**Revolving-door gearmotor with toothed pulley**

**Who and why**
- The buyer is a specialist maker of revolving doors who sells through dealers. The dealers fit and service the doors.
- The drive turns the door by belt. When power fails or the stop button is pressed, people must be able to push the door round by hand.

**Volume and cost**
- 1,500 a year.
- Works cost: €320 at most.

**Performance**
- 5.96 N m at the pulley at 67.5 r/min, continuous duty, both directions.
- 12 N m for starts.
- With all power off: at most 0.5 N m to turn the pulley.
- Load on the pulley: 400 N belt pull, and 300 N along its axis toward the bracket.

**Supply, from the door's cabinet**
- Frequency converter for a 60 W motor, three-phase 230 V, 50 Hz, with an input for an overheating contact.
- 24 V DC, up to 1 A.
- Supply cable 8.5 mm thick: three phases, earth and two signal cores.

**Fits to**
- Bracket: flat plate with a 40 mm pilot hole and four M6 screws on a 54 mm circle. The plate runs on under the whole drive, so only the pilot may pass its face.
- Belt: T5, 20 mm wide. The door's ratio calls for 32 teeth on the pulley, and the pulley axis is square to the plate.

**Size and mass**
- 290 x 200 mm in plan and 145 mm along the pulley axis, without loose cables.
- 7 kg at most, since one fitter lifts it overhead.

**Environment**
- Entrance halls, 0 to 40 °C, IP54.

**Service**
- Electrical parts that wear or burn out can be changed on site, with the drive on its bracket and its gears left closed.
- Bearings and seals are of standard sizes.

**Design reasoning**

## What the door asks for

5.96 N m at 67.5 r/min is 42 W, so a 60 W motor allows a gear efficiency of 70% at the least. A 32-tooth T5 pulley has a pitch diameter of 32 x 5 / π = 50.9 mm. Rated torque is then 234 N in the belt. A 12 N m start gives 471 N for a moment, which is more than the 400 N in the brief, so I check the shaft for both.

Two demands shape the drive: 145 mm of height, and a pulley that is free without power.

## Lying motor, free pulley

| Choice | Option | Result |
|---|---|---|
| Motor | Upright, in line with the pulley | Motor 160 mm, clutch and pulley 65 mm: 225 mm before any gear. Too tall |
| | Upright, beside the pulley | 160 mm. Too tall |
| | Lying, bevel and spur gears | Could fit, but needs more gears, shafts and bearings. Loses on cost |
| | **Lying, one worm stage** | 20:1 in one mesh |
| Release | Push back through the worm | At rest, friction of 0.15 gives an angle of 9.1° against a 9.0° lead. It can lock |
| | Clutch on the motor shaft | Small torque, but people still push the worm |
| | Spring-closed clutch | Stays engaged in a power cut |
| | **Power-on clutch after the worm** | No current, free pulley |

The clutch coil stands still and the rotor turns around it, so no slip rings are needed.

## Getting 5.96 N m out of 60 W

A four-pole motor gives 0.42 N m at 1,350 r/min. At 71% efficiency, 0.42 x 20 x 0.71 = 5.96 N m. A 12 N m start needs 0.85 N m from the motor; its breakdown torque is estimated at twice the rated torque, 0.84 N m, which leaves no margin. Both are to be tested. From rest it falls short: at the 9.1° friction angle the worm's efficiency is tan 9.0° / tan 18.1° = 48%, and 12 N m needs 12 / (20 x 0.48) = 1.25 N m. The motor kit must have a breakdown torque above that, and not from a longer stack alone: 1.25 / 0.84 = 1.49 times the length adds 34 mm and 0.87 kg of iron, which makes the drive 292 mm long and 7.2 kg. So it must be wound for a stronger field as well; whether its iron and the converter can bear that, and what it adds in length and mass, has to be worked out.

The worm has two starts and the wheel 40 teeth of module 1.5, at 40 mm centres. One start would need teeth of about module 3. The worm's root would shrink to 11.75 mm and leave 0.9 mm of wall round its 10 mm bore; now it is 15.5 mm. The teeth carry 5.96 / 0.0304 = 196 N. The pair is bought: hardened, ground worm and throated bronze wheel.

The worm sits on the motor shaft. A cross pin takes the torque in both directions, so the end screw only clamps. The front 6202 bearing is held both ways against the thrust, and the rear 6201 floats on a wave washer.

## A clutch that outholds the start

The coil draws 24 / 29 = 0.83 A. Warm, it should hold the armature with about 1,550 N, an estimate. At a friction of 0.3 and a radius of 31 mm that is 0.3 x 1,550 x 0.031 = 14.4 N m, against 12 N m. Once it runs, the stronger motor can give 1.25 x 20 x 0.71 = 17.8 N m, so at a jammed door the clutch slips first; how long the lining stands that is to be tested.

The air gap is set to 0.2 to 0.25 mm with shims, and a thinner pack takes up wear. Three rivets join a flat ring spring to the armature, and three screws join it to the pulley hub. It carries torque and draws the armature back. The rivets' heads reach 1.8 mm into the hub, in blind holes: drilled through, these would leave three openings of 8.5 mm into the clutch.

## Belt pull on a 17 mm shaft

The belt's middle lies between the pulley's two 6903 bearings, 57 mm above the upper 6203 of the output shaft. The two 6203 stand 44 mm apart.

- Upper 6203: 400 x (57 + 44) / 44 = about 920 N from the belt alone, against a rating of about 9.5 kN.
- Bending there: 400 x 57.35 / 482 mm³ = 48 MPa, or 56 MPa at a 12 N m start. Tripled for the notches, 56 MPa becomes 168 MPa; C45 bears about 250 MPa in rotating bending.

The pulley has two main pieces. The aluminium toothed ring is turned from stock pulley bar and holds both bearings in one bore. The steel hub carries the clutch spring.

## Keeping below 7 kg

With a steel motor tube and rear shield the drive would gain about 0.85 kg and reach 7.2 kg, so the frame is aluminium. The stator is shrunk into the tube with 0.1 mm of interference and keyed by a pin.

## Pieces and how they are made

The cost aim decides here. Round pieces come from bar or tube and need no casting tools.

| Pieces | Material | Process |
|---|---|---|
| Gear housing | aluminium A356 | gravity die cast, 1.2° to 2° draft, 1 mm stock on machined faces |
| Flange cover, front and rear shields | aluminium 6061-T6 | turned, drilled |
| Motor tube | aluminium 6063-T6 | turned from tube, painted |
| Output and motor shafts | steel C45 | turned, ground |
| Terminal box, lid | aluminium A380 | pressure die cast, painted |
| Field housing, clutch rotor | mild steel S235 | turned, plated |
| Armature | mild steel S235 | cut, case-hardened, ground |
| Friction ring | resin-bonded friction lining, entered as phenolic laminate | cut, bonded in |
| Ring spring | spring steel | cut from strip |
| Pulley hub, spacers, gap sleeve | steel 11SMnPb30 | turned |
| Toothed ring | aluminium 6061-T6 | pulley bar, turned |
| Guide flange | steel DC01 | cut, flared, staked on |
| Lead bush | PA6 | turned |
| Gaskets; labels | foam; PET film | die cut |

Box and lid get pressure-casting tools for their thin walls. At 1,500 a year that is the least certain spend.

Bought: motor kit, worm pair, potted coil, bearings, seals, shims, connector, gland and fasteners.

## Cables

The supply cable enters through an M16 gland in the lid. Its cores make a loop and five of them end in a keyed plug, so the lid can lie beside the box. Earth goes to a bare spot on the motor tube itself and has the longest core, so it comes under strain last. A thermal contact on the winding feeds the converter's input. The clutch has its own 24 V lead. The stop button must cut this too, or the pulley stays locked to the worm; the buyer has yet to confirm that the cabinet does so.

## Assembly and service

1. Put wheel, shims and bearings on the output shaft, and that into the housing. Close the cover.
2. Press in the output seal. Screw down the field housing with its coil.
3. Screw the worm into mesh, and bolt on the front shield.
4. Slide on the tube with its stator, then the rear shield. Tighten the three tie screws and fill with oil.
5. Fit the lower circlip, clutch rotor, shims and pulley. Gauge the gap, and fit the top shims and circlip, then the clutch cover, which isn't in the model yet.
6. Fit the terminal box, connect it and close the lid.

To change the coil, take off clutch cover, pulley and rotor and undo four screws from above. The oil seal stays in the gear housing. A burnt winding comes off to the rear with its tube, after the tie screws and the rear shield; the front shield's seal keeps the oil in.

## Check against the brief

| Target | Verdict |
|---|---|
| 5.96 N m, 67.5 r/min, both ways | To be tested; rests on 71% efficiency |
| 12 N m starts | Missed by the sum: the motor has no margin when running and gives about 8 N m from rest. The clutch is worked out at 14.4 N m, with friction and pull estimated; both are to be tested |
| Continuous duty, 0 to 40 °C | To be tested. The motor takes in 106 W and loses 46 W without a fan, and gears and coil lose 38 W more; I design for a 100 °C tube, which the stronger motor must keep to. That burns a fitter's hand, so the warning label on the tube shows a hot surface and says to let it cool first. In a hall at 40 °C the tube itself sheds only about 0.038 m² x 12 W/m²K x 60 K = 27 W; whether gearbox and bracket can carry off the rest, or the tube needs fins, has to be worked out |
| 0.5 N m when released | To be tested; two sealed bearings drag, and so will the clutch cover's seal |
| 400 N radial, 300 N axial | Met: 168 MPa with notches in the shaft, against 250 MPa; the axial load passes through shoulders and a circlip to the cover, with 300 N / 20.9 mm² = 14 MPa on the circlip's groove |
| 60 W, 230 V converter | Met in running with the motor as drawn, at 0.37 A; whether the converter gives the 1.2 A of a start has to be asked of the buyer. To be worked out for the stronger one |
| 24 V, 1 A | Met: 0.83 A, and about 0.9 A with the coil at 0 °C |
| Supply cable, overheating contact | Met: the gland takes 5 to 10 mm; five poles and an earth lug take the six cores |
| Bracket and belt | Met: 40 mm pilot, four M6 on 54 mm, 32 teeth 21.3 mm wide; the motor clears the plate by 1 mm |
| 290 x 200 x 145 mm | Met as drawn: about 258 x 179 x 130.5 mm, with the gland. To be worked out with the stronger motor and the clutch cover |
| 7 kg | To be weighed: the pieces add up to about 6.35 kg, before the stronger motor and the clutch cover |
| IP54 | Missed at the clutch, which is open. It needs a removable cover, sealed against the pulley hub, with the seal's drag kept within the 0.5 N m. The hub's rim gives the seal 7 mm of height below the belt; which seal fits there, and how the cover is held, has to be worked out. Motor and gearbox are sealed for it, to be tested |
| Service on site | Met: the coil is changed with its field housing, the winding with its tube; bearings and seals are standard |
| €320 | Not costed; prices for bought and made pieces are needed before release. Served by the single gear stage, bar and tube stock, and bought motor and worm sets |

I don't accept the open clutch, which dust can reach. The trade-off I accept is five shim packs that must be gauged by hand. The choice of lining stays open until a trial shows its friction and wear; if it holds less than 12 N m, lining or coil must change.

To the buyer: the model that follows doesn't yet have the stronger motor or the clutch cover. It can't be released until both are in.

design.py (build123d, millimetres) builds the pieces and their assembly, and ends with product, the parts list, where each made piece names the folder of its shop programs. Its other words: bodies: what moves as one, the first standing still; joins: how the copies of a body hold; joints: a tree, each at 0 in the pose drawn; stops: copies that meet at the end of a range; couples: gears, screws, belts and cables; cables: drawn only; order: each copy with the way it comes from, and how far; show: about six seconds of the product at work; stands: false if it is held, hung or bolted down; mounted: what a wall, door or bench holds; bends: pressed aside as the other moves; part_of: the larger machine; carries: the load of its use; yearly: how many are made in a year; spec: the ratings, loads, sizes and flows of such a product; drives: what moves each axis. Part 1 of 3:

FILE: design.py
"""Revolving-door gearmotor: 60 W three-phase motor, 20:1 worm gear, 24 V clutch and toothed pulley."""
from math import asin, atan2, cos, degrees, hypot, pi, radians, sin, sqrt, tan

from build123d import *


# Turned contours are lists of (diameter, z) or (diameter, z, chamfer); grooves are (diameter, z, width).
# Tapped holes are (thread, depth of thread, depth of drill).

# ---- Axes
CENTRES = 40
MOTOR_D = 85
AXIS_Z = 46  # the mounting face stands 1 clear of the motor's underside
EDGE, LEAD_IN, GLUE = 0.5, 0.8, 0.1
PITCH = {3: 0.5, 4: 0.7, 5: 0.8, 6: 1, 10: 1, 16: 1.5}
CLEAR = {3: 3.4, 4: 4.5, 5: 5.5}
K6, H6, N7, P7, PILOT_PLAY = 0.01, 0.01, 0.02, 0.025, 0.04

# ---- Bearings (bore, outside, width), seals (shaft, outside, width), rings and keys
B6203, B6202, B6201 = (17, 40, 12), (15, 35, 11), (12, 32, 10)  # the 6203 are C3, since both rings of the upper one are tight
B6903 = (17, 30, 7)  # 2RS, C3; the outer rings turn under the belt's pull, so their seat in aluminium is P7, which still grips them warm
OUTPUT_SEAL, MOTOR_SEAL = (17, 28, 6), (14, 30, 7)  # DIN 3760
CLIP_17, CLIP_15, CLIP_35 = (16.2, 1, 1.1), (14.3, 1, 1.1), (37, 1.5, 1.6)  # DIN 471 and 472: groove, ring, groove's width
# DIN 988 shims in packs, each picked by gauge in steps of 0.05 and drawn at the middle of its range
SHIM, SHIM_RANGE = (17, 24, 1), (0.3, 1.7)  # one centres the wheel on the worm, one sets the air gap, one fills the room under the top circlip
END_SHIM, END_SHIM_RANGE, END_FLOAT = (28, 40, 0.8), (0.1, 1.5), 0.05  # leaves the output shaft 0.05 to 0.1 of end float
FRONT_SHIM, FRONT_SHIM_RANGE = (25, 35, 0.5), (0.1, 0.9)  # fills the room between the motor's front bearing and its bore circlip, so that the worm doesn't float
LOCK_3, LOCK_4, SPOT_D, SPOT_DEPTH = (3.2, 6, 0.4), (4.3, 8, 0.5), 7, 0.3  # DIN 6798 A serrated washers, on spot faces that are kept free of paint
WHEEL_KEY, ROTOR_KEY = (6, 14, 3.5, 2.8), (5, 14, 3, 2.3)  # DIN 6885 A: width, length, depth in shaft and in hub
COVER_O_RING, SHIELD_O_RING, TUBE_O_RING = (68, 2), (47, 1.5), (77, 1.5)  # stretched 1% and squeezed 20%

# ---- Worm set, 2 : 40, right hand: a gear maker's stock pair for 40 between centres, bored and slotted to order
# Rated 5.96 N m is 196 N on the teeth, and about 200 MPa along the line of contact if one tooth carries it all (290 at the peak); the bronze bears 425.
MODULE, STARTS, WHEEL_TEETH, FLANK, BACKLASH, WORM_PD = 1.5, 2, 40, 20, 0.1, 19.25
LEAD_ANGLE = degrees(asin(STARTS * MODULE / WORM_PD))
WORM_PITCH = pi * MODULE / cos(radians(LEAD_ANGLE))
WORM_LEAD, WHEEL_PD = STARTS * WORM_PITCH, WHEEL_TEETH * WORM_PITCH / pi
WORM_TIP, WORM_ROOT = WORM_PD + 2 * MODULE, WORM_PD - 2.5 * MODULE
WORM_GROOVE = WORM_PITCH / 2 + BACKLASH / 2 - 2.5 * MODULE * tan(radians(FLANK))
# The worm slides on its journal; the slot in its hub takes the shaft's cross pin, and an end screw clamps it against the shoulder.
# The pin keeps the torque off the screw, whichever way the motor turns.
WORM_FACE, WORM_L, WORM_HUB, WORM_BORE, WORM_PROUD = 28, 40, 15, 10, 0.5
WORM_PIN, WORM_PIN_L, WORM_PIN_Z, WORM_SLOT = 3, 14, 35, 3.1
# The shaft's thread starts behind a clearance bore, so the end screw stretches over 10 and holds by 10
WORM_WASHER, WORM_SCREW_L, WORM_TAP, WORM_TAP_MOUTH, WORM_TAP_RELIEF = (5.3, 15, 2), 20, (5, 19, 21.5), 7, 7.5
WORM_OUT = [(WORM_TIP, 0, 1.5), (WORM_TIP, WORM_FACE, 1.5), (WORM_HUB, WORM_FACE), (WORM_HUB, WORM_L, EDGE)]
WORM_IN = [(WORM_BORE, 0, EDGE), (WORM_BORE, WORM_L, EDGE)]
WHEEL_W, WHEEL_L, WHEEL_HUB, WHEEL_BORE, WHEEL_RIM, WHEEL_DISH = 15, 26, 32, 20, 50, 8
WHEEL_D, THROAT_R, HOB_R = WHEEL_PD + 3 * MODULE, WORM_PD / 2 - MODULE, WORM_PD / 2 + 1.25 * MODULE  # DIN 3975
WHEEL_OUT = [(WHEEL_HUB, 0, EDGE), (WHEEL_HUB, WHEEL_L - WHEEL_W), (WHEEL_D, WHEEL_L - WHEEL_W), (WHEEL_D, WHEEL_L)]
WHEEL_IN = [(WHEEL_BORE, 0, LEAD_IN), (WHEEL_BORE, WHEEL_L - WHEEL_DISH, EDGE), (WHEEL_RIM, WHEEL_L - WHEEL_DISH, 1.5), (WHEEL_RIM, WHEEL_L, EDGE)]
DISTANCE_OUT, DISTANCE_IN = [(24, 0, 0.3), (24, WHEEL_DISH, 0.3)], [(WHEEL_BORE + 0.1, 0, 0.3), (WHEEL_BORE + 0.1, WHEEL_DISH, 0.3)]

# ---- Gear housing; its origin is where the output axis crosses the worm's plane
HOUSING_LOW, HOUSING_TOP, CAST_DRAFT, CAST_STOCK, CAST_FILLET = -25, 19.5, 2, 1, 2
DRUM_D, BOSS_D, BOLT_CIRCLE, SEAM_H, SEAM_W = 83, 13.5, 82, 0.3, 1
# The bosses' threads start behind a clearance bore, so the cover's screws stretch over 10 and hold by 10
COVER_SCREW_L, COVER_TAP, COVER_TAP_RELIEF = 20, (5, 18, 20.5), 6.5
BOLT_ANGLES = (-35, -145, 22, 158)
BOLTS = [(BOLT_CIRCLE / 2 * cos(radians(a)), BOLT_CIRCLE / 2 * sin(radians(a))) for a in BOLT_ANGLES]
TUNNEL_D, TUNNEL_END, TUNNEL_ROUND = 38.5, -34, 3
FACE_D, FACE_BACK, FACE_X, RELIEF_D = 82, 40, 50, 97
CAVITY_D, CAVITY_TOP, SEAT_BOSS_D, SEAT_BOSS_Z = 70.5, 15, 49, 9
TUNNEL_BORE, TUNNEL_WALL = 27, 8
REGISTER_D, REGISTER_L, SPIGOT_D, SPIGOT_H, NOSE_D, LIP_D, LIP_H = 72, 7.5, 50, 3, 43, 25.5, 2
SEAT_D, SPIGOT_PLAY = B6203[1] - N7, 0.15
SEAT_TOP = WHEEL_W / 2 + SHIM[2] + B6203[2]
NOSE_TOP = SEAT_TOP + LIP_H + OUTPUT_SEAL[2]
FIELD_CIRCLE, FIELD_ANGLES, FIELD_TAP = 35.5, (45, 135, 225, 315), (3, 5.6, 6.4)  # blind, in the seal's nose
PILOT_D, PILOT_L, FACE_CIRCLE, FACE_START = 50, 5, 65, 15  # the sizes of an IEC 56 B14 face, spigot 50 and 4 x M5 on 65, with the threads in the gearbox
FACE_TAP, FACE_THROUGH = (5, 8.5, 10.5), (5, 14, 15)
FACE_ANGLES = [FACE_START + 90 * k for k in range(4)]
FACE_BLIND = FACE_ANGLES[2]
PLUG_THREAD, PLUG_SEAT_D, PLUG_SEAT_X = 10, 16, TUNNEL_END + 1  # DIN 908 M10 x 1, for 60 ml of CLP PG 460

# ---- Flange cover: the door's bracket takes its 40 h8 pilot and 4 x M6 on 54
FLANGE_D, FLANGE_T, FLANGE_TOP = 95, 6.5, AXIS_Z + HOUSING_LOW
MOUNT_D, MOUNT_PILOT, MOUNT_Z, MOUNT_CIRCLE, MOUNT_TAP = 66, 40, 2.5, 54, (6, 10, 12.5)
COVER_H, COVER_FLOOR, COVER_RELIEF, COVER_RECESS, BOLT_SINK = FLANGE_TOP + REGISTER_L, 4, 30, 62, (9.5, 3)
FLANGE_Z, LOW_BEARING_Z = FLANGE_TOP - FLANGE_T, FLANGE_TOP - 10.5
COVER_SEAT_Z, COVER_RECESS_Z = LOW_BEARING_Z - END_FLOAT - END_SHIM[2], LOW_BEARING_Z + B6203[2]
COVER_OUT = [(MOUNT_PILOT - PILOT_PLAY, 0, EDGE), (MOUNT_PILOT - PILOT_PLAY, MOUNT_Z), (MOUNT_D, MOUNT_Z, EDGE), (MOUNT_D, FLANGE_Z), (FLANGE_D, FLANGE_Z, EDGE),
             (FLANGE_D, FLANGE_TOP, EDGE), (REGISTER_D - PILOT_PLAY, FLANGE_TOP), (REGISTER_D - PILOT_PLAY, COVER_H, LEAD_IN)]
COVER_IN = [(0, COVER_FLOOR), (COVER_RELIEF, COVER_FLOOR), (COVER_RELIEF, COVER_SEAT_Z), (B6203[1], COVER_SEAT_Z), (B6203[1], COVER_RECESS_Z, LEAD_IN),
            (COVER_RECESS, COVER_RECESS_Z), (COVER_RECESS, COVER_H, EDGE)]
COVER_GROOVE = (REGISTER_D - 1.6 * COVER_O_RING[1], FLANGE_TOP + 2.3, 2.7)

# ---- Field housing and coil
FIELD_Z = AXIS_Z + HOUSING_TOP
FIELD_D, FIELD_FLANGE, FIELD_H = 95, 13.5, 23
POLE_D, FIELD_BORE, COIL_IN, COIL_OUT, COIL_FLOOR = 78.4, 44, 53, 72, 7.5
# Four screws through a web in its bore draw it down on the gear housing's top; they are reached from above once the rotor is off
WEB_BORE, WEB_Z, WEB_T, WEB_SINK = 27, NOSE_TOP - HOUSING_TOP + 0.2, 3, 6.72
FIELD_OUT = [(FIELD_D, 0, EDGE), (FIELD_D, FIELD_FLANGE, LEAD_IN), (POLE_D, FIELD_FLANGE), (POLE_D, FIELD_H, EDGE)]
FIELD_IN = [(SPIGOT_D, 0, LEAD_IN), (SPIGOT_D, SPIGOT_H + 0.3), (FIELD_BORE, SPIGOT_H + 0.3), (FIELD_BORE, WEB_Z), (WEB_BORE, WEB_Z),
            (WEB_BORE, WEB_Z + WEB_T), (FIELD_BORE, WEB_Z + WEB_T), (FIELD_BORE, FIELD_H, EDGE)]
BUSH_ANGLE, BUSH_Z, BUSH_D, BUSH_DEPTH, LEAD_HOLE = -93, 7.5, 7, 11, 4.8
LEAD_DEPTH = (FIELD_D - COIL_OUT) / 2 + 1.5
BUSH_SEAT, BUSH_COLLAR, BUSH_NOSE, BUSH_NECK, CLAMP_W = FIELD_D / 2, 9.5, 6.4, BUSH_DEPTH + 3, 2.5
BUSH_L = BUSH_NECK + CLAMP_W + 0.3
BUSH_OUT = [(BUSH_D - GLUE, 0, EDGE), (BUSH_D - GLUE, BUSH_DEPTH), (BUSH_COLLAR, BUSH_DEPTH, 0.3), (BUSH_COLLAR, BUSH_NECK, 0.3), (BUSH_NOSE, BUSH_NECK), (BUSH_NOSE, BUSH_L, 0.2)]
BUSH_IN = [(LEAD_HOLE, 0), (LEAD_HOLE, BUSH_L, 0.3)]
BUSH_GROOVES = [(6.3, 4, 1), (7.5, BUSH_DEPTH + 1, 1)]  # the coil's resin keys into the first, and grips the wires in the bore

# ---- Clutch rotor, lining, armature and ring spring
ROTOR_Z, ROTOR_H, ROTOR_D, ROTOR_RIM_Z, ROTOR_BEVEL = FIELD_Z + 13, 16, 85.5, 3.5, 2.3
POLE_GAP, ROTOR_FACE = 0.25, 5.5
ROTOR_HUB, ROTOR_RIM_IN = FIELD_BORE - 2 * POLE_GAP, POLE_D + 2 * POLE_GAP
ROTOR_OUT = [(ROTOR_HUB, 0, EDGE), (ROTOR_HUB, ROTOR_RIM_Z), (ROTOR_D, ROTOR_RIM_Z, EDGE), (ROTOR_D, ROTOR_H, ROTOR_BEVEL)]
ROTOR_IN = [(B6203[0], 0, EDGE), (B6203[0], ROTOR_H, EDGE)]
LINING_IN, LINING_OUT, LINING_T = 52, 75, 2.5  # bonded face down on a flat plate, so that it ends flush with the poles
FLUX_SLOTS, FLUX_CIRCLE, FLUX_W, FLUX_ARC = 6, (LINING_IN + LINING_OUT) / 2, 5, 44
AIR_GAP = 0.2  # set to 0.2 to 0.25 with feeler gauges, by the shim pack on the rotor; a thinner pack takes up wear
ARMATURE_Z = ROTOR_Z + ROTOR_H + AIR_GAP
ARMATURE_D, ARMATURE_BORE, ARMATURE_T, ARMATURE_ROUND = 80, 45, 4.8, 0.6
SLITS, SLIT_W, SLIT_ROOT, SLIT_ROUND = 6, 2.7, 29, 1.5
SPRING_CIRCLE, HOLE_START = 60, 23
SLIT_START = HOLE_START + 30
RIVET_ANGLES, SCREW_ANGLES = [HOLE_START + 120 * k for k in range(3)], [HOLE_START + 60 + 120 * k for k in range(3)]
RIVET_D, RIVET_HOLE, RIVET_SINK, SCREW_HOLE, HEAD_HOLE, HEAD_DEPTH = 3, 3.1, (6, 2.2), 4.3, 8.5, 2.5
SPRING_IN, SPRING_OUT, SPRING_T = 50, 70, 0.5
SPRING_Z = ARMATURE_Z + ARMATURE_T
# The screws draw the spring into three recesses of the hub, so it holds the armature back with 20 N; it is drawn flat, with their heads sunk into it
PRELOAD, RECESS_W, RECESS_ARC = 0.2, 12, 60

# ---- Pulley, for a T5 belt 20 wide: an aluminium toothed ring that holds both bearings, screwed into a steel hub that carries the armature
HUB_Z, HUB_FLANGE_D, HUB_H, HOLE_EDGE = ROTOR_Z + ROTOR_H + 3.5, 71, 9, 0.3
HUB_PILOT, HUB_BORE, HUB_FLOOR, RING_PILOT = ARMATURE_BORE - 0.5, 27.5, 4.9, 45
HUB_FLANGE_Z = SPRING_Z + SPRING_T - HUB_Z
HUB_OUT = [(HUB_PILOT, 0, EDGE), (HUB_PILOT, HUB_FLANGE_Z), (HUB_FLANGE_D, HUB_FLANGE_Z, EDGE), (HUB_FLANGE_D, HUB_H, 0.3)]
HUB_IN = [(HUB_BORE, 0, EDGE), (HUB_BORE, HUB_FLOOR), (RING_PILOT, HUB_FLOOR), (RING_PILOT, HUB_H, 0.3)]
RING_CIRCLE, RING_ANGLES, RING_TAP = 37.5, [HOLE_START + 30 + 60 * k for k in range(6)], (3, 8, 9.5)  # six screws grip with 30 N m
BELT_TEETH, BELT_D, BELT_W = 32, 50.1, 21.3
GROOVE_W, GROOVE_DEPTH, GROOVE_FLANK, GROOVE_TIP_R, GROOVE_ROOT_R = 3.32, 1.95, 25, 0.6, 0.4  # T5, DIN 7721-2 form N
GUIDE_D, GUIDE_FLAT, GUIDE_T, GUIDE_FLARE, COLLAR_D, BEAD_D, BEAD_H = 54.5, 50, 1, 10, 42, 43.5, 1
GUIDE_BORE = COLLAR_D + 0.2
RING_Z, TEETH_Z = HUB_Z + HUB_FLOOR, HUB_H - HUB_FLOOR + 0.2
GUIDE_Z = TEETH_Z + BELT_W
RING_H = GUIDE_Z + GUIDE_T + BEAD_H
# Both bearings go into one bore from below, pressed on both rings. The upper lies against a lip and the lower stands 0.1 off the hub's floor, so neither is preloaded
SPACER_D, SPACER_L, SPACER_COLLAR, COLLAR_W, SLEEVE_L, RING_LIP = 21, 8, B6903[1] - 0.5, 3, 7.5, 28
PULLEY_BEARING_Z = ROTOR_Z + ROTOR_H + SHIM[2] + SLEEVE_L
TOP_BEARING_Z = PULLEY_BEARING_Z + B6903[2] + SPACER_L
TOP_CLIP_Z, RING_SEAT = TOP_BEARING_Z + B6903[2] + SHIM[2], TOP_BEARING_Z + B6903[2] - RING_Z
RING_IN = [(B6903[1] - P7, 0, EDGE), (B6903[1] - P7, RING_SEAT), (RING_LIP, RING_SEAT), (RING_LIP, RING_SEAT + 1), (B6903[1], RING_SEAT + 1)]
# The collar keeps the spacer centred while the pulley is off its shaft
COLLAR_ZS = ((SPACER_L - COLLAR_W) / 2, (SPACER_L + COLLAR_W) / 2)
SPACER_OUT = [(SPACER_D, 0, 0.3), (SPACER_D, COLLAR_ZS[0]), *[(SPACER_COLLAR, z, 0.3) for z in COLLAR_ZS], (SPACER_D, COLLAR_ZS[1]), (SPACER_D, SPACER_L, 0.3)]
SPACER_IN = [(B6903[0] + 0.1, 0, 0.3), (B6903[0] + 0.1, SPACER_L, 0.3)]
SLEEVE_OUT, SLEEVE_IN = [(SPACER_D, 0, 0.3), (SPACER_D, SLEEVE_L, 0.3)], [(B6903[0] + 0.1, 0, 0.3), (B6903[0] + 0.1, SLEEVE_L, 0.3)]

# ---- Output shaft; its origin is its lower end
SHAFT_TOP, CENTRE_HOLE = TOP_CLIP_Z + 2.5, (4, 2, 4)  # countersink, drill, depth
SHAFT_L, SHAFT_COLLAR = SHAFT_TOP - LOW_BEARING_Z, 24
WHEEL_Z = AXIS_Z + WHEEL_W / 2 - WHEEL_L
SHAFT_COLLAR_Z, SHAFT_WHEEL_Z, SHAFT_NECK_Z = B6203[2], WHEEL_Z - LOW_BEARING_Z, WHEEL_Z + WHEEL_L - 0.5 - LOW_BEARING_Z
SHAFT_SEAT_Z = AXIS_Z + SEAT_TOP - LOW_BEARING_Z  # above the upper bearing, rotor and pulley slide on and off by hand
SHAFT_OUT = [(B6203[0] + K6, 0, EDGE), (B6203[0] + K6, SHAFT_COLLAR_Z), (SHAFT_COLLAR, SHAFT_COLLAR_Z, 0.3), (SHAFT_COLLAR, SHAFT_WHEEL_Z, 0.3), (WHEEL_BORE - H6, SHAFT_WHEEL_Z),
             (WHEEL_BORE - H6, SHAFT_NECK_Z, EDGE), (B6203[0] + K6, SHAFT_NECK_Z), (B6203[0] + K6, SHAFT_SEAT_Z), (B6203[0] - H6, SHAFT_SEAT_Z), (B6203[0] - H6, SHAFT_L, EDGE)]
# Each circlip bears on its groove's outer wall, and the shims fill the room between them, so rotor and pulley don't float
SHAFT_GROOVES = [(CLIP_17[0], z - LOW_BEARING_Z, CLIP_17[2]) for z in (ROTOR_Z - CLIP_17[1], TOP_CLIP_Z + CLIP_17[1] - CLIP_17[2])]
WHEEL_KEY_Z, ROTOR_KEY_Z = WHEEL_Z + (WHEEL_L - WHEEL_DISH) / 2 + 0.5, ROTOR_Z + ROTOR_H / 2

# ---- Motor; stations along x
TUBE_X, TUBE_L, REAR_RIM = 56, 142, 11.5
TIE_CIRCLE, TIE_ANGLES, TIE_SINK = 69, (60, 180, 300), (8, 6.5)
TIE_TAP, SEAL_T = (4, 9.6, 10.7), 1  # blind holes and copper washers keep water out along the screws
# Each tie screw runs in an insulating tube, which passes the stack and enters both shields: it clocks them, and leads the screw to its thread
TIE_TUBE, TUBE_SOCKET, FRONT_SOCKET, REAR_SOCKET = (4.5, 5.5), 5.6, 2, 5
STATOR_D, STATOR_BORE, STACK_X, STACK_L, MOTOR_GAP = 80, 45, 85, 70, 0.25
SLOTS, SLOT_IN, SLOT_OUT, TOOTH_W, SLOT_MOUTH, HEAD_L = 24, 47.5, 60, 2.6, 2, 18  # the heads keep 2.5 from the tie screws and 2.75 from the front hub
SLOT_LINER = 0.25  # class F laminate between the copper and the slot's walls
BARS, SKEW, END_RING, ROTOR_BORE = 18, 15, (24, 44, 8), 16
BAR_HEAD, BAR_FOOT = (4.2, 39.5), (2, 27)  # the round ends of a bar: diameter, and the circle that it stands on
HEAD_D, HEAD_END, CONTACT_ANGLE = (SLOT_IN + SLOT_OUT) / 2, STACK_X + STACK_L + HEAD_L, 35
STATOR_FIT, ROTOR_FIT = 0.1, 0.03  # shrink fits; of the first, 0.03 is left with the tube at 100 deg C
STATOR_PIN, STATOR_PIN_L, STATOR_PIN_X, STATOR_NOTCH = 3, 4, 146, (2, 3.1)  # a pin in the tube's wall, under the box, keys the stack
TUBE_BORE, TUBE_SPIGOT, FRONT_SPIGOT = 77, 4.5, 6.5
TUBE_STEP = STACK_X + STACK_L - TUBE_X
TUBE_OUT = [(MOTOR_D, 0, 0.3), (MOTOR_D, TUBE_L, 0.3)]
TUBE_IN = [(STATOR_D, 0, LEAD_IN), (STATOR_D, TUBE_STEP), (TUBE_BORE, TUBE_STEP), (TUBE_BORE, TUBE_L - TUBE_SPIGOT - 0.5), (STATOR_D, TUBE_L - TUBE_SPIGOT - 0.5), (STATOR_D, TUBE_L, LEAD_IN)]
SPIGOT_GROOVE_D, SPIGOT_GROOVE_W, SPIGOT_LAND = STATOR_D - 1.6 * TUBE_O_RING[1], 2, 1.2
# Front shield
FRONT_X = FACE_X - PILOT_L
FRONT_RIM, FRONT_PLATE = TUBE_X - FRONT_X, TUBE_X + FRONT_SPIGOT - FRONT_X
FRONT_HUB, FRONT_L, FRONT_SEAT, FRONT_LIP, FACE_SINK = 42, 26.5, 10.5, 28, (9.5, 8.7)  # the lip's bore lets a press sleeve and pliers reach the inner ring
FRONT_OUT = [(PILOT_D - PILOT_PLAY, 0, EDGE), (PILOT_D - PILOT_PLAY, PILOT_L), (MOTOR_D, PILOT_L, EDGE), (MOTOR_D, FRONT_RIM, 0.3), (STATOR_D - PILOT_PLAY, FRONT_RIM),
             (STATOR_D - PILOT_PLAY, FRONT_PLATE, EDGE), (FRONT_HUB, FRONT_PLATE), (FRONT_HUB, FRONT_L, EDGE)]
FRONT_IN = [(MOTOR_SEAL[1], 0, LEAD_IN), (MOTOR_SEAL[1], MOTOR_SEAL[2]), (FRONT_LIP, MOTOR_SEAL[2]), (FRONT_LIP, FRONT_SEAT), (B6202[1], FRONT_SEAT), (B6202[1], FRONT_L, EDGE)]
FRONT_CLIP_Z = FRONT_SEAT + B6202[2] + FRONT_SHIM[2]  # the circlip bears on its groove's outer wall
FRONT_GROOVE, FRONT_CLIP_GROOVE = (PILOT_D - 1.6 * SHIELD_O_RING[1], 1.7, 2), (CLIP_35[0], FRONT_CLIP_Z + CLIP_35[1] - CLIP_35[2], CLIP_35[2])
FRONT_TUBE_GROOVE = (SPIGOT_GROOVE_D, FRONT_RIM + SPIGOT_LAND, SPIGOT_GROOVE_W)
FRONT_BEARING_X = FRONT_X + FRONT_SEAT
# Rear shield
REAR_X = TUBE_X + TUBE_L - TUBE_SPIGOT
REAR_L, WAVE_GAP, REAR_POCKET = TUBE_SPIGOT + REAR_RIM, 1.5, (39, 58, 12)
REAR_GROOVE = (SPIGOT_GROOVE_D, TUBE_SPIGOT - SPIGOT_LAND - SPIGOT_GROOVE_W, SPIGOT_GROOVE_W)
REAR_OUT = [(STATOR_D - PILOT_PLAY, 0, EDGE), (STATOR_D - PILOT_PLAY, TUBE_SPIGOT), (MOTOR_D, TUBE_SPIGOT, 0.3), (MOTOR_D, REAR_L, 1)]
REAR_IN = [(B6201[1] + 0.01, 0, LEAD_IN), (B6201[1] + 0.01, B6201[2] + WAVE_GAP), (0, B6201[2] + WAVE_GAP)]
TIE_TUBE_X = FRONT_X + FRONT_PLATE - FRONT_SOCKET
TIE_TUBE_L = REAR_X + REAR_SOCKET - TIE_TUBE_X - 0.5
# Motor shaft; its origin is its front end
WORM_X = -WORM_FACE / 2
MSHAFT_X, MSHAFT_COLLAR, MSHAFT_TAIL = WORM_X + WORM_PROUD, 20, 15
MSHAFT_PIN_Z, MSHAFT_WORM_Z = WORM_PIN_Z - WORM_PROUD, WORM_L - WORM_PROUD
MSHAFT_SEAT_Z, MSHAFT_STACK_Z, MSHAFT_REAR_Z = FRONT_BEARING_X - MSHAFT_X, STACK_X - MSHAFT_X, REAR_X - MSHAFT_X
MSHAFT_L = MSHAFT_REAR_Z + B6201[2]
MSHAFT_OUT = [(WORM_BORE - H6, 0, EDGE), (WORM_BORE - H6, MSHAFT_WORM_Z), (MOTOR_SEAL[0], MSHAFT_WORM_Z, EDGE), (MOTOR_SEAL[0], MSHAFT_SEAT_Z - 3.8), (B6202[0] + K6, MSHAFT_SEAT_Z - 2.8),
              (B6202[0] + K6, MSHAFT_SEAT_Z + B6202[2]), (MSHAFT_COLLAR, MSHAFT_SEAT_Z + B6202[2], 0.3), (MSHAFT_COLLAR, MSHAFT_STACK_Z, 0.3), (ROTOR_BORE + ROTOR_FIT, MSHAFT_STACK_Z),
              (ROTOR_BORE + ROTOR_FIT, MSHAFT_STACK_Z + STACK_L), (MSHAFT_TAIL, MSHAFT_STACK_Z + STACK_L + 2), (MSHAFT_TAIL, MSHAFT_REAR_Z, 0.3), (B6201[0] + K6, MSHAFT_REAR_Z), (B6201[0] + K6, MSHAFT_L, EDGE)]
MSHAFT_GROOVE = (CLIP_15[0], MSHAFT_SEAT_Z - CLIP_15[2], CLIP_15[2])

# ---- Terminal box; its origin is on the motor's axis, z points away from it
BOX_X, BOX_W, BOX_TOP, BOX_CORNER, BOX_DRAFT, BOX_CORE_DRAFT = 166, 56, 57.7, 3, 1, 2.5
BOX_WALL, BOX_PAD, BOX_BOSS = 2.2, 47.3, 3
SADDLE_GASKET_T, SADDLE_GASKET_L, SADDLE_GASKET_ARC, LID_GASKET_T = 2, 60, 81, 1.5
# Box and lid stand on metal feet that pass through the closed-cell foam and leave it squeezed by a third
SADDLE_GAP, SADDLE_FOOT, LID_GAP, LID_FOOT, FOOT_ROOM = 1.35, 6.5, 1, 5, 0.3
LID_GASKET_LAP, LID_GASKET_ROUND, BOX_FILLET, LID_THREAD, BOSS_CORE, SADDLE_ROOM = 2.7, 0.8, 1.5, 6, 3.8, 1
SADDLE_R = MOTOR_D / 2 + SADDLE_GAP
BOX_SCREWS, WAY_X, WAY_D = [(-4, 0), (21.5, 0)], 7.5, 14  # the winding's socket passes the way before its slit grommet goes in
# The earth screw goes into the motor tube itself, on a bare spot face under a window in the box's floor
EARTH_X, EARTH_ANGLE, EARTH_SPOT, EARTH_R, LUG_T = 11, 20, 10, MOTOR_D / 2 - 0.4, 0.8
WINDOW_AT, WINDOW_L, WINDOW_W, WINDOW_ANGLE = (5, -15.5), 24, 11, 21
# The supply's cores end in a keyed plug, and the winding's leads in its socket, which a clip holds on a pad
SOCKET_AT, SOCKET_W, SOCKET_H, SOCKET_L, PLUG_L, PLUG_NOSE, POLE_PITCH = (-16, -4), 10, 7.5, 17, 7, 7, 3
CLIP_SCREW, CLIP_W, CLIP_T, CLIP_PAD = (-6.9, 8), 7, 1, (26, 24)
LID_PITCH, LID_KEY = 44, 2  # the two lower screws stand closer together, so that the lid goes on one way only
LID_SCREWS = [(i * (LID_PITCH / 2 - LID_KEY * (j > 0)), j * LID_PITCH / 2) for i in (-1, 1) for j in (-1, 1)]
LID_Z, LID_T, LID_LAP = BOX_TOP + LID_GAP, 2.5, 0.4
GLAND_THREAD, GLAND_X, GLAND_BOSS, GLAND_STUB = 16, 13, 20, 6  # M16 x 1.5 in the lid
ELBOW_D, ELBOW_R, ELBOW_Z, ELBOW_ARC, ELBOW_BORE = 14, 7.5, 2.3, 76, 11
CABLE_D, GLAND_FLATS, GLAND_L = 8.5, 20, 25

# ---- Labels: start along x, length, first angle, arc, corner radius
# The warning label's print shows a hot surface and says to let the motor cool first, since the tube may reach 100 deg C
RATING_PLATE, WARNING_LABEL, LABEL_T = (57.5, 89.5, 42, 67, 1), (75, 52, 10, 28, 3), 0.2


# ---- Sketches and tools that several pieces share

def polar(diameter, angle):
    return (diameter / 2 * cos(radians(angle)), diameter / 2 * sin(radians(angle)))


def ring_of(diameter, angles):
    return [polar(diameter, a) for a in angles]


def corners(contour, bore=False):
    """A turned contour as (radius, z) points, with its chamfers worked out. Its two ends run into the end faces."""
    pts = [(p[0] / 2, p[1]) for p in contour]
    way = 1 if bore else -1
    pts = [(pts[0][0] + way, pts[0][1]), *pts, (pts[-1][0] + way, pts[-1][1])]
    out = []
    for before, here, after, corner in zip(pts, pts[1:], pts[2:], contour):
        if len(corner) == 2:
            out.append(here)
            continue
        for other in (before, after):
            share = corner[2] / hypot(other[0] - here[0], other[1] - here[1])
            out.append((here[0] + (other[0] - here[0]) * share, here[1] + (other[1] - here[1]) * share))
    return out


def section(points, plane=Plane.XZ):
    with BuildSketch(plane) as sketch:
        Polygon(*points, align=None)
    return sketch.sketch


def half_section(outside, inside=(), grooves=()):
    """Half the section of a turned piece, beside the z axis."""
    outer, inner = corners(outside), corners(inside, bore=True) if inside else []
    low, high = [(0, outer[0][1])], [(0, outer[-1][1])]
    if inner and inner[0][1] == outer[0][1]:
        low = []
    if inner and inner[-1][1] == outer[-1][1]:
        high = []
    with BuildSketch(Plane.XZ) as sketch:
        Polygon(*low, *outer, *high, *inner[::-1], align=None)
        for diameter, z, width, way in grooves:
            with Locations((diameter / 2, z)):
                Rectangle(3, width, align=(Align.MIN if way > 0 else Align.MAX, Align.MIN), mode=Mode.SUBTRACT)
    return sketch.sketch


def turned(outside, inside=()):
    with BuildPart() as part:
        revolve(half_section(outside, inside), Axis.Z)
    return part.part


def annulus(inner, outer, z=0):
    with BuildSketch(Plane.XY.offset(z)) as sketch:
        Circle(outer / 2)
        Circle(inner / 2, mode=Mode.SUBTRACT)
    return sketch.sketch


def tapped(thread, depth, deep):
    """A tapped hole from z = 0 down, with the drill's point."""
    core = (thread - PITCH[thread]) / 2
    with BuildPart() as hole:
        revolve(section([(0, 0), (thread / 2, 0), (thread / 2, -depth), (core, -depth), (core, -deep), (0, -deep - core * tan(radians(20)))]), Axis.Z)
    return hole.part


def drilled(diameter, depth, point=118):
    with BuildPart() as hole:
        revolve(section([(0, 0), (diameter / 2, 0), (diameter / 2, -depth), (0, -depth - diameter / 2 / tan(radians(point / 2)))]), Axis.Z)
    return hole.part


def centre_hole(sink, drill, depth):
    with BuildPart() as hole:
        revolve(section([(0, 0), (sink / 2, 0), (drill / 2, -(sink - drill) / 2 / tan(radians(30))), (drill / 2, -depth), (0, -depth - drill / 2 * tan(radians(31)))]), Axis.Z)
    return hole.part


def keyway(bore, key):
    with BuildSketch() as sketch:
        Rectangle(bore / 2 + key[3], key[0], align=(Align.MIN, Align.CENTER))
    return sketch.sketch


def twisted(sketch, height, angle):
    return [Solid.extrude_linear_with_rotation(face, (0, 0, 0), (0, 0, height), angle) for face in sketch.faces()]


# ---- Gearbox

WORM_PLANE = Plane((0, CENTRES, 0), x_dir=(0, 1, 0), z_dir=(1, 0, 0))


def drum_outline(z):
    """The drum with its four screw bosses, drafted both ways from the seam that the die's parting leaves."""
    inset = abs(z) * tan(radians(CAST_DRAFT)) if z else -SEAM_H
    with BuildSketch(Plane.XY.offset(z)) as sketch:
        with Locations(Rot(0, 0, 90)):
            Circle(DRUM_D / 2 - inset)
        with Locations(*[Location(polar(BOLT_CIRCLE, angle), angle + 180) for angle in BOLT_ANGLES]):
            Circle(BOSS_D / 2 - inset)
        fillet(sketch.vertices().filter_by(lambda v: abs(v.X) > 1), CAST_FILLET + inset)
    return sketch.sketch


def housing_core():
    """The wheel's chamber and the cored bearing seat, drawn downward."""
    slope, low = tan(radians(CAST_DRAFT)), HOUSING_LOW - CAST_STOCK
    seat, lip = B6203[1] / 2 - CAST_STOCK, LIP_D / 2 - CAST_STOCK
    wall = CAVITY_D / 2 - (CAVITY_TOP - low) * slope
    with BuildPart() as core:
        with BuildSketch(Plane.XZ) as half:
            Polygon((0, low), (CAVITY_D / 2, low), (wall, CAVITY_TOP), (SEAT_BOSS_D / 2, CAVITY_TOP), (SEAT_BOSS_D / 2 - 6 * slope, SEAT_BOSS_Z), (seat, SEAT_BOSS_Z),
                    (seat - 10 * slope, SEAT_TOP - CAST_STOCK), (lip, SEAT_TOP - CAST_STOCK), (lip - 3 * slope, SEAT_TOP + LIP_H), (0, SEAT_TOP + LIP_H), align=None)
            fillet(half.vertices().filter_by(lambda v: abs(v.Y - CAVITY_TOP) < 1e-6), CAST_FILLET)
        revolve(axis=Axis.Z)
    return core.part


def housing_slide():
    """The worm's tunnel and the cored motor register, drawn toward the motor."""
    start, step, end = TUNNEL_END + TUNNEL_WALL, FRONT_X + CAST_STOCK, FACE_X + CAST_STOCK
    with BuildPart() as slide:
        with BuildSketch(Plane((0, CENTRES, 0))) as half:
            Polygon((start, 0), (start, TUNNEL_BORE / 2), (step, TUNNEL_BORE / 2 + (step - start) * tan(radians(1.2))), (step, PILOT_D / 2 - CAST_STOCK - 0.3),
                    (end, PILOT_D / 2 - CAST_STOCK), (end, 0), align=None)
            fillet(half.vertices().group_by(Axis.X)[0].sort_by(Axis.Y)[-1], CAST_FILLET)
        revolve(axis=Axis((0, CENTRES, 0), (1, 0, 0)))
    return slide.part


def housing_skin():
    """The casting's outside, with stock on the faces that are machined."""
    slope, low, top = tan(radians(CAST_DRAFT)), HOUSING_LOW - CAST_STOCK, HOUSING_TOP + CAST_STOCK
    with BuildPart() as casting:
        # Worm tunnel and motor flange
        with BuildSketch(Plane((0, CENTRES, 0))) as half:
            Polygon((TUNNEL_END - 0.5, 0), (TUNNEL_END + 0.5, TUNNEL_D / 2), (FACE_BACK - 1.2, TUNNEL_D / 2), (FACE_BACK, FACE_D / 2),
                    (FACE_X + CAST_STOCK, FACE_D / 2), (FACE_X + CAST_STOCK, 0), align=None)
            fillet(half.vertices().filter_by(lambda v: abs(v.Y - TUNNEL_D / 2) < 1e-6), TUNNEL_ROUND)
            fillet(half.vertices().group_by(Axis.Y)[-1].sort_by(Axis.X)[0], 1)
        revolve(axis=Axis((0, CENTRES, 0), (1, 0, 0)))
        loft([drum_outline(z) for z in (low, -SEAM_W / 2, 0, SEAM_W / 2, top)], ruled=True)
        # Room for the clutch above and the cover below
        relief = RELIEF_D / 2 - 1.5 * CAST_STOCK
        for z, way in ((top, 1), (low, -1)):
            revolve(section([(0, z), (relief, z), (relief + 25 * slope, z + 25 * way), (0, z + 25 * way)]), Axis.Z, mode=Mode.SUBTRACT)
        # Spigot and seal nose
        spigot, nose, lip = SPIGOT_D / 2 + CAST_STOCK, NOSE_D / 2 + CAST_STOCK, LIP_D / 2 - CAST_STOCK
        revolve(section([(lip - 3 * slope, top), (spigot + 3 * slope, top), (spigot, top + SPIGOT_H), (nose + 7 * slope, top + SPIGOT_H), (nose, NOSE_TOP + CAST_STOCK),
                         (lip + 1, NOSE_TOP + CAST_STOCK), (lip - 3 * slope, SEAT_TOP + LIP_H)]), Axis.Z)
    return casting.part


def make_gear_housing():
    far = 30
    with BuildPart() as housing:
        add(housing_skin())
        add([housing_core(), housing_slide()], mode=Mode.SUBTRACT)
        # Top face, clutch spigot and seal nose
        revolve(section([(0, NOSE_TOP + far), *corners([(0, NOSE_TOP), (NOSE_D, NOSE_TOP, EDGE), (NOSE_D, HOUSING_TOP + SPIGOT_H), (SPIGOT_D - SPIGOT_PLAY, HOUSING_TOP + SPIGOT_H, EDGE),
                                                        (SPIGOT_D - SPIGOT_PLAY, HOUSING_TOP), (RELIEF_D, HOUSING_TOP), (RELIEF_D, NOSE_TOP + far)])]), Axis.Z, mode=Mode.SUBTRACT)
        # Cover face and register, bearing seat, seal bore
        revolve(section(corners([(0, HOUSING_LOW - far), (RELIEF_D, HOUSING_LOW - far), (RELIEF_D, HOUSING_LOW), (REGISTER_D, HOUSING_LOW, LEAD_IN),
                                 (REGISTER_D, HOUSING_LOW + REGISTER_L + 1), (0, HOUSING_LOW + REGISTER_L + 1)])), Axis.Z, mode=Mode.SUBTRACT)
        revolve(section(corners([(0, SEAT_BOSS_Z), (SEAT_D + 4, SEAT_BOSS_Z), (SEAT_D, SEAT_BOSS_Z, LEAD_IN), (SEAT_D, SEAT_TOP), (LIP_D, SEAT_TOP), (LIP_D, SEAT_TOP + LIP_H),
                                 (OUTPUT_SEAL[1], SEAT_TOP + LIP_H), (OUTPUT_SEAL[1], NOSE_TOP, LEAD_IN), (NOSE_D, NOSE_TOP), (NOSE_D, NOSE_TOP + 1), (0, NOSE_TOP + 1)])), Axis.Z, mode=Mode.SUBTRACT)
        # Threads for the cover and the field housing
        with Locations(*[Location((x, y, HOUSING_LOW), (180, 0, 0)) for x, y in BOLTS]):
            add(tapped(*COVER_TAP), mode=Mode.SUBTRACT)
            add(drilled(CLEAR[5], COVER_TAP_RELIEF, 140), mode=Mode.SUBTRACT)
        with Locations((0, 0, NOSE_TOP)), Locations(*ring_of(FIELD_CIRCLE, FIELD_ANGLES)):
            add(tapped(*FIELD_TAP), mode=Mode.SUBTRACT)
        # Motor face, register and threads
        split(bisect_by=Plane.YZ.offset(FACE_X), keep=Keep.BOTTOM)
        with Locations(WORM_PLANE.location):
            add(turned([(PILOT_D, FRONT_X - 0.3), (PILOT_D, FACE_X - LEAD_IN), (PILOT_D + 4 * LEAD_IN, FACE_X + LEAD_IN)]), mode=Mode.SUBTRACT)
        for angle in FACE_ANGLES:
            with Locations(WORM_PLANE.location * Pos(*polar(FACE_CIRCLE, angle), FACE_X)):
                add(tapped(*(FACE_TAP if angle == FACE_BLIND else FACE_THROUGH)), mode=Mode.SUBTRACT)
        # Filling hole
        with Locations(WORM_PLANE.location * Pos(0, 0, PLUG_SEAT_X)):
            Cylinder(PLUG_SEAT_D / 2, 3, align=(Align.CENTER, Align.CENTER, Align.MAX), mode=Mode.SUBTRACT)
            Cylinder(PLUG_THREAD / 2, TUNNEL_WALL + 1, align=(Align.CENTER, Align.CENTER, Align.MIN), mode=Mode.SUBTRACT)
    return housing.part


def make_flange_cover():
    with BuildPart() as cover:
        revolve(half_section(COVER_OUT, COVER_IN, [(*COVER_GROOVE, 1)]), Axis.Z)
        with Locations(*[Location((x, y, FLANGE_Z), (180, 0, 0)) for x, y in BOLTS]):
            CounterBoreHole(CLEAR[5] / 2, BOLT_SINK[0] / 2, BOLT_SINK[1], depth=FLANGE_TOP - FLANGE_Z)
        with PolarLocations(MOUNT_CIRCLE / 2, 4, 45), Locations(Location((0, 0, MOUNT_Z), (180, 0, 0))):
            add(tapped(*MOUNT_TAP), mode=Mode.SUBTRACT)
    return cover.part


def make_output_shaft():
    with BuildPart() as shaft:
        revolve(half_section(SHAFT_OUT, grooves=[(*g, 1) for g in SHAFT_GROOVES]), Axis.Z)
        for key, diameter, z in ((WHEEL_KEY, WHEEL_BORE, WHEEL_KEY_Z), (ROTOR_KEY, B6203[0], ROTOR_KEY_Z)):
            with BuildSketch(Plane.YZ.offset(diameter / 2 - key[2])), Locations((0, z - LOW_BEARING_Z)):
                SlotOverall(key[1], key[0], rotation=90)
            extrude(amount=key[0], mode=Mode.SUBTRACT)
        with Locations((0, 0, SHAFT_L), Rot(180, 0, 0)):
            add(centre_hole(*CENTRE_HOLE), mode=Mode.SUBTRACT)
    return shaft.part


def wheel_gap(z):
    """The tooth gap at +y, z from the wheel's middle plane: all that the worm's thread sweeps through as the two roll on each other."""
    reach = sqrt(HOB_R ** 2 - z ** 2)

    def flank(radius, side):
        turns = []
        for k in range(101):
            y = CENTRES - reach + (radius - CENTRES + reach) * k / 100
            half = (WORM_PITCH + BACKLASH) / 4 - (hypot(CENTRES - y, z) - WORM_PD / 2) * tan(radians(FLANK))
            along = side * half - WORM_LEAD * atan2(z, CENTRES - y) / (2 * pi)
            for way in (-1, 1):
                x = way * sqrt(max(radius ** 2 - y ** 2, 0))
                turns.append(side * (atan2(x, y) - (x - along) / (WHEEL_PD / 2)))
        return polar(2 * radius, 90 - side * degrees(max(turns)))

    # From the root to beyond the rim
    shares, depth = (0, 0.03, 0.1, 0.22, 0.38, 0.57, 0.78, 1), 2.5 * MODULE - (z / WHEEL_W * 2) ** 4 * MODULE
    left, right = [[flank(CENTRES - reach + depth * share, side) for share in shares] for side in (-1, 1)]
    with BuildSketch(Plane.XY.offset(WHEEL_L - WHEEL_W / 2 + z)) as sketch:
        with BuildLine():
            Spline(*left)
            Line(left[-1], right[-1])
            Spline(*right[::-1])
            Line(right[0], left[0])
        make_face()
    return sketch.sketch


def make_worm_wheel():
    with BuildPart() as gap:
        loft([wheel_gap((WHEEL_W + 0.4) * k / 8) for k in range(-4, 5)])
    with BuildPart() as wheel:
        with BuildSketch(Plane.XZ):
            Polygon(*corners(WHEEL_OUT), *corners(WHEEL_IN, bore=True)[::-1], align=None)
            # The throat wraps the worm
            with Locations((CENTRES, WHEEL_L - WHEEL_W / 2)):
                Circle(THROAT_R, mode=Mode.SUBTRACT)
        revolve(axis=Axis.Z)
        with PolarLocations(0, WHEEL_TEETH):
            add(gap.part, mode=Mode.SUBTRACT)
        extrude(keyway(WHEEL_BORE, WHEEL_KEY), WHEEL_L, mode=Mode.SUBTRACT)
    return wheel.part


def make_wheel_spacer():
    return turned(DISTANCE_OUT, DISTANCE_IN)


def make_worm():
    root, top = WORM_ROOT / 2, WORM_TIP / 2 + 0.5
    mouth = WORM_GROOVE / 2 + (top - root) * tan(radians(FLANK))
    with BuildPart() as turn:
        sweep(section([(root, -WORM_GROOVE / 2), (top, -mouth), (top, mouth), (root, WORM_GROOVE / 2)]), Edge.make_helix(WORM_LEAD, WORM_LEAD, WORM_PD / 2), is_frenet=True)
    with BuildPart() as worm:
        revolve(half_section(WORM_OUT, WORM_IN), Axis.Z)
        for k in range(-6, 4):
            with Locations((0, 0, WORM_FACE / 2 + (k + 0.5) * WORM_PITCH)):
                add(turn.part, mode=Mode.SUBTRACT)
        # The pin's slot, open toward the motor, with a lead-in
        with BuildSketch(Plane.YZ), Locations((0, WORM_L)):
            SlotCenterToCenter(2 * (WORM_L - WORM_PIN_Z + EDGE), WORM_SLOT, rotation=90)
            RegularPolygon(WORM_SLOT / 2 + LEAD_IN, 4)
        extrude(amount=WORM_HUB, both=True, mode=Mode.SUBTRACT)
    return worm.part


# ---- Motor

def make_motor_shaft():
    with BuildPart() as shaft:
        revolve(half_section(MSHAFT_OUT, grooves=[(*MSHAFT_GROOVE, 1)]), Axis.Z)
        with Locations(Location((0, 0, MSHAFT_PIN_Z), (0, 90, 0))):
            Hole(WORM_PIN / 2, depth=WORM_BORE)
        with Locations((0, 0, MSHAFT_L)):
            add(centre_hole(*CENTRE_HOLE), mode=Mode.SUBTRACT)
        with Locations(Rot(180, 0, 0)):
            add([centre_hole(WORM_TAP_MOUTH, *CENTRE_HOLE[1:]), tapped(*WORM_TAP)], mode=Mode.SUBTRACT)
            add(drilled(CLEAR[5], WORM_TAP_RELIEF, 140), mode=Mode.SUBTRACT)
    return shaft.part


def socket(depth):
    """A shield's seat for an insulating tube, from z = 0 down, with its lead-in."""
    return turned([(TUBE_SOCKET, -depth), (TUBE_SOCKET, -EDGE), (TUBE_SOCKET + 2 * EDGE, 0)])


def make_front_shield():
    with BuildPart() as shield:
        revolve(half_section(FRONT_OUT, FRONT_IN, [(*FRONT_GROOVE, 1), (*FRONT_TUBE_GROOVE, 1), (*FRONT_CLIP_GROOVE, -1)]), Axis.Z)
        with Locations((0, 0, FRONT_PLATE)):
            with Locations(*ring_of(FACE_CIRCLE, FACE_ANGLES)):
                CounterBoreHole(CLEAR[5] / 2, FACE_SINK[0] / 2, FACE_SINK[1], depth=FRONT_PLATE)
            with Locations(*ring_of(TIE_CIRCLE, TIE_ANGLES)):
                add(tapped(*TIE_TAP), mode=Mode.SUBTRACT)
                add(socket(FRONT_SOCKET), mode=Mode.SUBTRACT)
    return shield.part


def make_rear_shield():
    with BuildPart() as shield:
        revolve(half_section(REAR_OUT, REAR_IN, [(*REAR_GROOVE, 1)]), Axis.Z)
        extrude(annulus(*REAR_POCKET[:2]), REAR_POCKET[2], mode=Mode.SUBTRACT)
        with Locations((0, 0, REAR_L)), Locations(*ring_of(TIE_CIRCLE, TIE_ANGLES)):
            CounterBoreHole(CLEAR[4] / 2, TIE_SINK[0] / 2, TIE_SINK[1], depth=REAR_L)
        with Locations(*[Location((x, y, 0), (180, 0, 0)) for x, y in ring_of(TIE_CIRCLE, TIE_ANGLES)]):
            add(socket(REAR_SOCKET), mode=Mode.SUBTRACT)
    return shield.part

def make_motor_tube():
    with BuildPart() as tube:
        revolve(half_section(TUBE_OUT, TUBE_IN), Axis.Z)
        for x, diameter in [(WAY_X, WAY_D), (STATOR_PIN_X - BOX_X, STATOR_PIN), *[(x, 3) for x, _ in BOX_SCREWS]]:
            with Locations(Location((MOTOR_D / 2, 0, BOX_X + x - TUBE_X), (0, 90, 0))):
                Hole(diameter / 2, depth=10)
        with Locations(Rot(0, 0, EARTH_ANGLE) * Location((EARTH_R, 0, BOX_X + EARTH_X - TUBE_X), (0, 90, 0))):
            Cylinder(EARTH_SPOT / 2, 1, align=(Align.CENTER, Align.CENTER, Align.MIN), mode=Mode.SUBTRACT)
            Hole(4 / 2, depth=10)
    return tube.part


def wrapped(length, arc, thickness):
    """The end section of a strip that lies on the motor tube, along x, about +z."""
    return section([(-length / 2, MOTOR_D / 2), (length / 2, MOTOR_D / 2), (length / 2, MOTOR_D / 2 + thickness), (-length / 2, MOTOR_D / 2 + thickness)], Plane.XZ.rotated((-arc / 2, 0, 0)))


def make_label(label):
    with BuildPart() as foil:
        revolve(wrapped(label[1], label[3], LABEL_T), Axis.X, label[3])
        fillet(foil.edges().filter_by(lambda edge: edge.length < 2 * LABEL_T), label[4])
    return foil.part


def make_rating_plate():
    return make_label(RATING_PLATE)


def make_warning_label():
    return make_label(WARNING_LABEL)


# ---- Terminal box

def box_opening(z, inset=0, radius=BOX_FILLET):
    """The box's mouth, between its four screw bosses."""
    with BuildSketch(Plane.XY.offset(z)) as sketch:
        Rectangle(BOX_W - 2 * (BOX_WALL + inset), BOX_W - 2 * (BOX_WALL + inset))
        for x, y in LID_SCREWS:
            with Locations((x / abs(x) * BOX_W / 2, y / abs(y) * BOX_W / 2)):
                RectangleRounded(*[BOX_W - 2 * (abs(v) - BOX_BOSS - inset) for v in (x, y)], BOX_BOSS + inset, mode=Mode.SUBTRACT)
        fillet(sketch.vertices().filter_by(lambda v: max(abs(v.X), abs(v.Y)) > BOX_W / 2 - BOX_WALL - inset - 1e-6), radius)
    return sketch.sketch


def box_outline(z, inset=0):
    with BuildSketch(Plane.XY.offset(z)) as sketch:
        RectangleRounded(BOX_W - 2 * inset, BOX_W - 2 * inset, BOX_CORNER - inset)
    return sketch.sketch


def box_room():
    depth = 22
    with BuildPart() as room:
        loft([box_opening(BOX_TOP - depth, depth * tan(radians(BOX_CORE_DRAFT))), box_opening(BOX_TOP)], ruled=True)
        Cylinder(SADDLE_R + BOX_WALL + 0.3, 2 * BOX_W, rotation=(0, 90, 0), mode=Mode.SUBTRACT)
        # Pads for the socket, the fixing screws and the grommet
        with BuildSketch(Plane.XY.offset(BOX_PAD)):
            with Locations((SOCKET_AT[0], 0)):
                RectangleRounded(*CLIP_PAD, 2)
            Rectangle(BOX_W, WAY_D + 3)
        extrude(amount=-10, taper=-2 * BOX_CORE_DRAFT, mode=Mode.SUBTRACT)
    return room.part


def box_skin():
    depth = 26
    with BuildPart() as skin:
        loft([box_outline(BOX_TOP - depth, depth * tan(radians(BOX_DRAFT))), box_outline(BOX_TOP)], ruled=True)
        Cylinder(SADDLE_R, 2 * BOX_W, rotation=(0, 90, 0), mode=Mode.SUBTRACT)
        with BuildSketch(Plane.XY.offset(SADDLE_R)), Locations(*BOX_SCREWS):
            Circle(SADDLE_FOOT / 2)
        extrude(amount=-2 * SADDLE_GAP, taper=BOX_CORE_DRAFT)
        Cylinder(MOTOR_D / 2, 2 * BOX_W, rotation=(0, 90, 0), mode=Mode.SUBTRACT)
        # The screw bosses are cored from below
        with Locations((0, 0, BOX_TOP - LID_THREAD)), Locations(*LID_SCREWS):
            Cone(BOSS_CORE / 2 + 20 * tan(radians(2)), BOSS_CORE / 2, 20, align=(Align.CENTER, Align.CENTER, Align.MAX), mode=Mode.SUBTRACT)
    return skin.part


def make_terminal_box():
    with BuildPart() as box:
        add(box_skin())
        add(box_room(), mode=Mode.SUBTRACT)
        with Locations((0, 0, BOX_TOP)), Locations(*LID_SCREWS):
            Hole(3 / 2, depth=LID_THREAD)
        with Locations((0, 0, BOX_PAD)):
            with Locations(*BOX_SCREWS):
                CounterBoreHole(CLEAR[3] / 2, SPOT_D / 2, SPOT_DEPTH, depth=9)
            for place, diameter in (((WAY_X, 0), WAY_D), (CLIP_SCREW, 3)):
                with Locations(place):
                    Hole(diameter / 2, depth=9)
        # Window over the earth screw
        with BuildSketch(), Locations(WINDOW_AT):
            SlotOverall(WINDOW_L, WINDOW_W)
        extrude(amount=BOX_TOP, mode=Mode.SUBTRACT)
    return box.part


def lid_casting():
    with BuildPart() as lid:
        loft([box_outline(0, -LID_LAP), box_outline(LID_T, 0.15 - LID_LAP)], ruled=True)
        fillet(lid.edges().group_by(Axis.Z)[-1], 0.8)
        # The gland's boss, inside, with a cored hole
        with BuildSketch(), Locations((GLAND_X, 0)):
            Circle(GLAND_BOSS / 2)
        extrude(amount=LID_T - GLAND_STUB, taper=BOX_CORE_DRAFT)
        fillet(lid.faces().filter_by(Plane.XY).sort_by(Axis.Z)[1].inner_wires()[0].edges(), 0.5)
        with BuildSketch(), Locations(*LID_SCREWS):
            Circle(LID_FOOT / 2)
        extrude(amount=-LID_GAP, taper=BOX_CORE_DRAFT)
        with Locations((GLAND_X, 0, LID_T - GLAND_STUB)):
            Cone(GLAND_THREAD / 2 - 1.5, GLAND_THREAD / 2 - 1.8, GLAND_STUB, align=(Align.CENTER, Align.CENTER, Align.MIN), mode=Mode.SUBTRACT)
    return lid.part


def make_box_lid():
    with BuildPart() as lid:
        add(lid_casting())
        with Locations((0, 0, LID_T)), Locations(*LID_SCREWS):
            CounterBoreHole(CLEAR[3] / 2, SPOT_D / 2, SPOT_DEPTH, depth=2 * LID_T)
        with Locations((GLAND_X, 0, LID_T)):
            Hole(GLAND_THREAD / 2, depth=GLAND_STUB)
    return lid.part


def lid_gasket_outline():
    with BuildSketch() as sketch:
        add(box_outline(0))
        add(box_opening(0, LID_GASKET_LAP, LID_GASKET_ROUND), mode=Mode.SUBTRACT)
        with Locations(*LID_SCREWS):
            Circle((LID_FOOT + FOOT_ROOM) / 2, mode=Mode.SUBTRACT)
    return sketch.sketch


def make_lid_gasket():
    with BuildPart() as gasket:
        extrude(lid_gasket_outline(), LID_GASKET_T)
    return gasket.part


def make_saddle_gasket():
    with BuildPart() as gasket:
        revolve(wrapped(SADDLE_GASKET_L, SADDLE_GASKET_ARC, SADDLE_GASKET_T), Axis.X, SADDLE_GASKET_ARC)
        for places, diameter in ((BOX_SCREWS, SADDLE_FOOT + FOOT_ROOM), ([(WAY_X, 0)], WAY_D + SADDLE_ROOM)):
            with Locations((0, 0, MOTOR_D / 2)), Locations(*places):
                Hole(diameter / 2, depth=5)
        with BuildSketch(Plane.XY.rotated((WINDOW_ANGLE, 0, 0))), Locations((WINDOW_AT[0], 0)):
            SlotOverall(WINDOW_L + SADDLE_ROOM, WINDOW_W + SADDLE_ROOM)
        extrude(amount=MOTOR_D, mode=Mode.SUBTRACT)
    return gasket.part


# ---- Clutch and pulley

BUSH_PLANE = Plane((*polar(2 * BUSH_SEAT, BUSH_ANGLE), BUSH_Z), x_dir=(0, 0, 1), z_dir=(*polar(2, BUSH_ANGLE), 0))


def make_field_housing():
    with BuildPart() as field:
        revolve(half_section(FIELD_OUT, FIELD_IN), Axis.Z)
        extrude(annulus(COIL_IN, COIL_OUT, COIL_FLOOR), FIELD_H, mode=Mode.SUBTRACT)
        with Locations((0, 0, WEB_Z + WEB_T)), Locations(*ring_of(FIELD_CIRCLE, FIELD_ANGLES)):
            add(turned([(CLEAR[3], -WEB_T), (CLEAR[3], (CLEAR[3] - WEB_SINK) / 2), (WEB_SINK, 0)]), mode=Mode.SUBTRACT)
        with Locations(BUSH_PLANE.location):
            add(drilled(BUSH_D, LEAD_DEPTH), mode=Mode.SUBTRACT)
    return field.part


def make_lead_bush():
    with BuildPart() as bush:
        revolve(half_section(BUSH_OUT, BUSH_IN, [(*g, 1) for g in BUSH_GROOVES]), Axis.Z)
    return bush.part


def make_clutch_rotor():
    with BuildPart() as rotor:
        revolve(half_section(ROTOR_OUT, ROTOR_IN), Axis.Z)
        extrude(annulus(ROTOR_HUB, ROTOR_RIM_IN), ROTOR_H - ROTOR_FACE, mode=Mode.SUBTRACT)
        extrude(annulus(LINING_IN, LINING_OUT, ROTOR_H), -LINING_T - GLUE, mode=Mode.SUBTRACT)
        # Arc slots part the inner pole from the outer
        with BuildSketch():
            for k in range(FLUX_SLOTS):
                SlotArc(Edge.make_circle(FLUX_CIRCLE / 2, start_angle=360 * k / FLUX_SLOTS, end_angle=360 * k / FLUX_SLOTS + FLUX_ARC), FLUX_W)
        extrude(amount=ROTOR_H, mode=Mode.SUBTRACT)
        extrude(keyway(B6203[0], ROTOR_KEY), ROTOR_H, mode=Mode.SUBTRACT)
    return rotor.part


def make_friction_ring():
    with BuildPart() as lining:
        extrude(annulus(LINING_IN + 2 * GLUE, LINING_OUT - 2 * GLUE), LINING_T)
    return lining.part
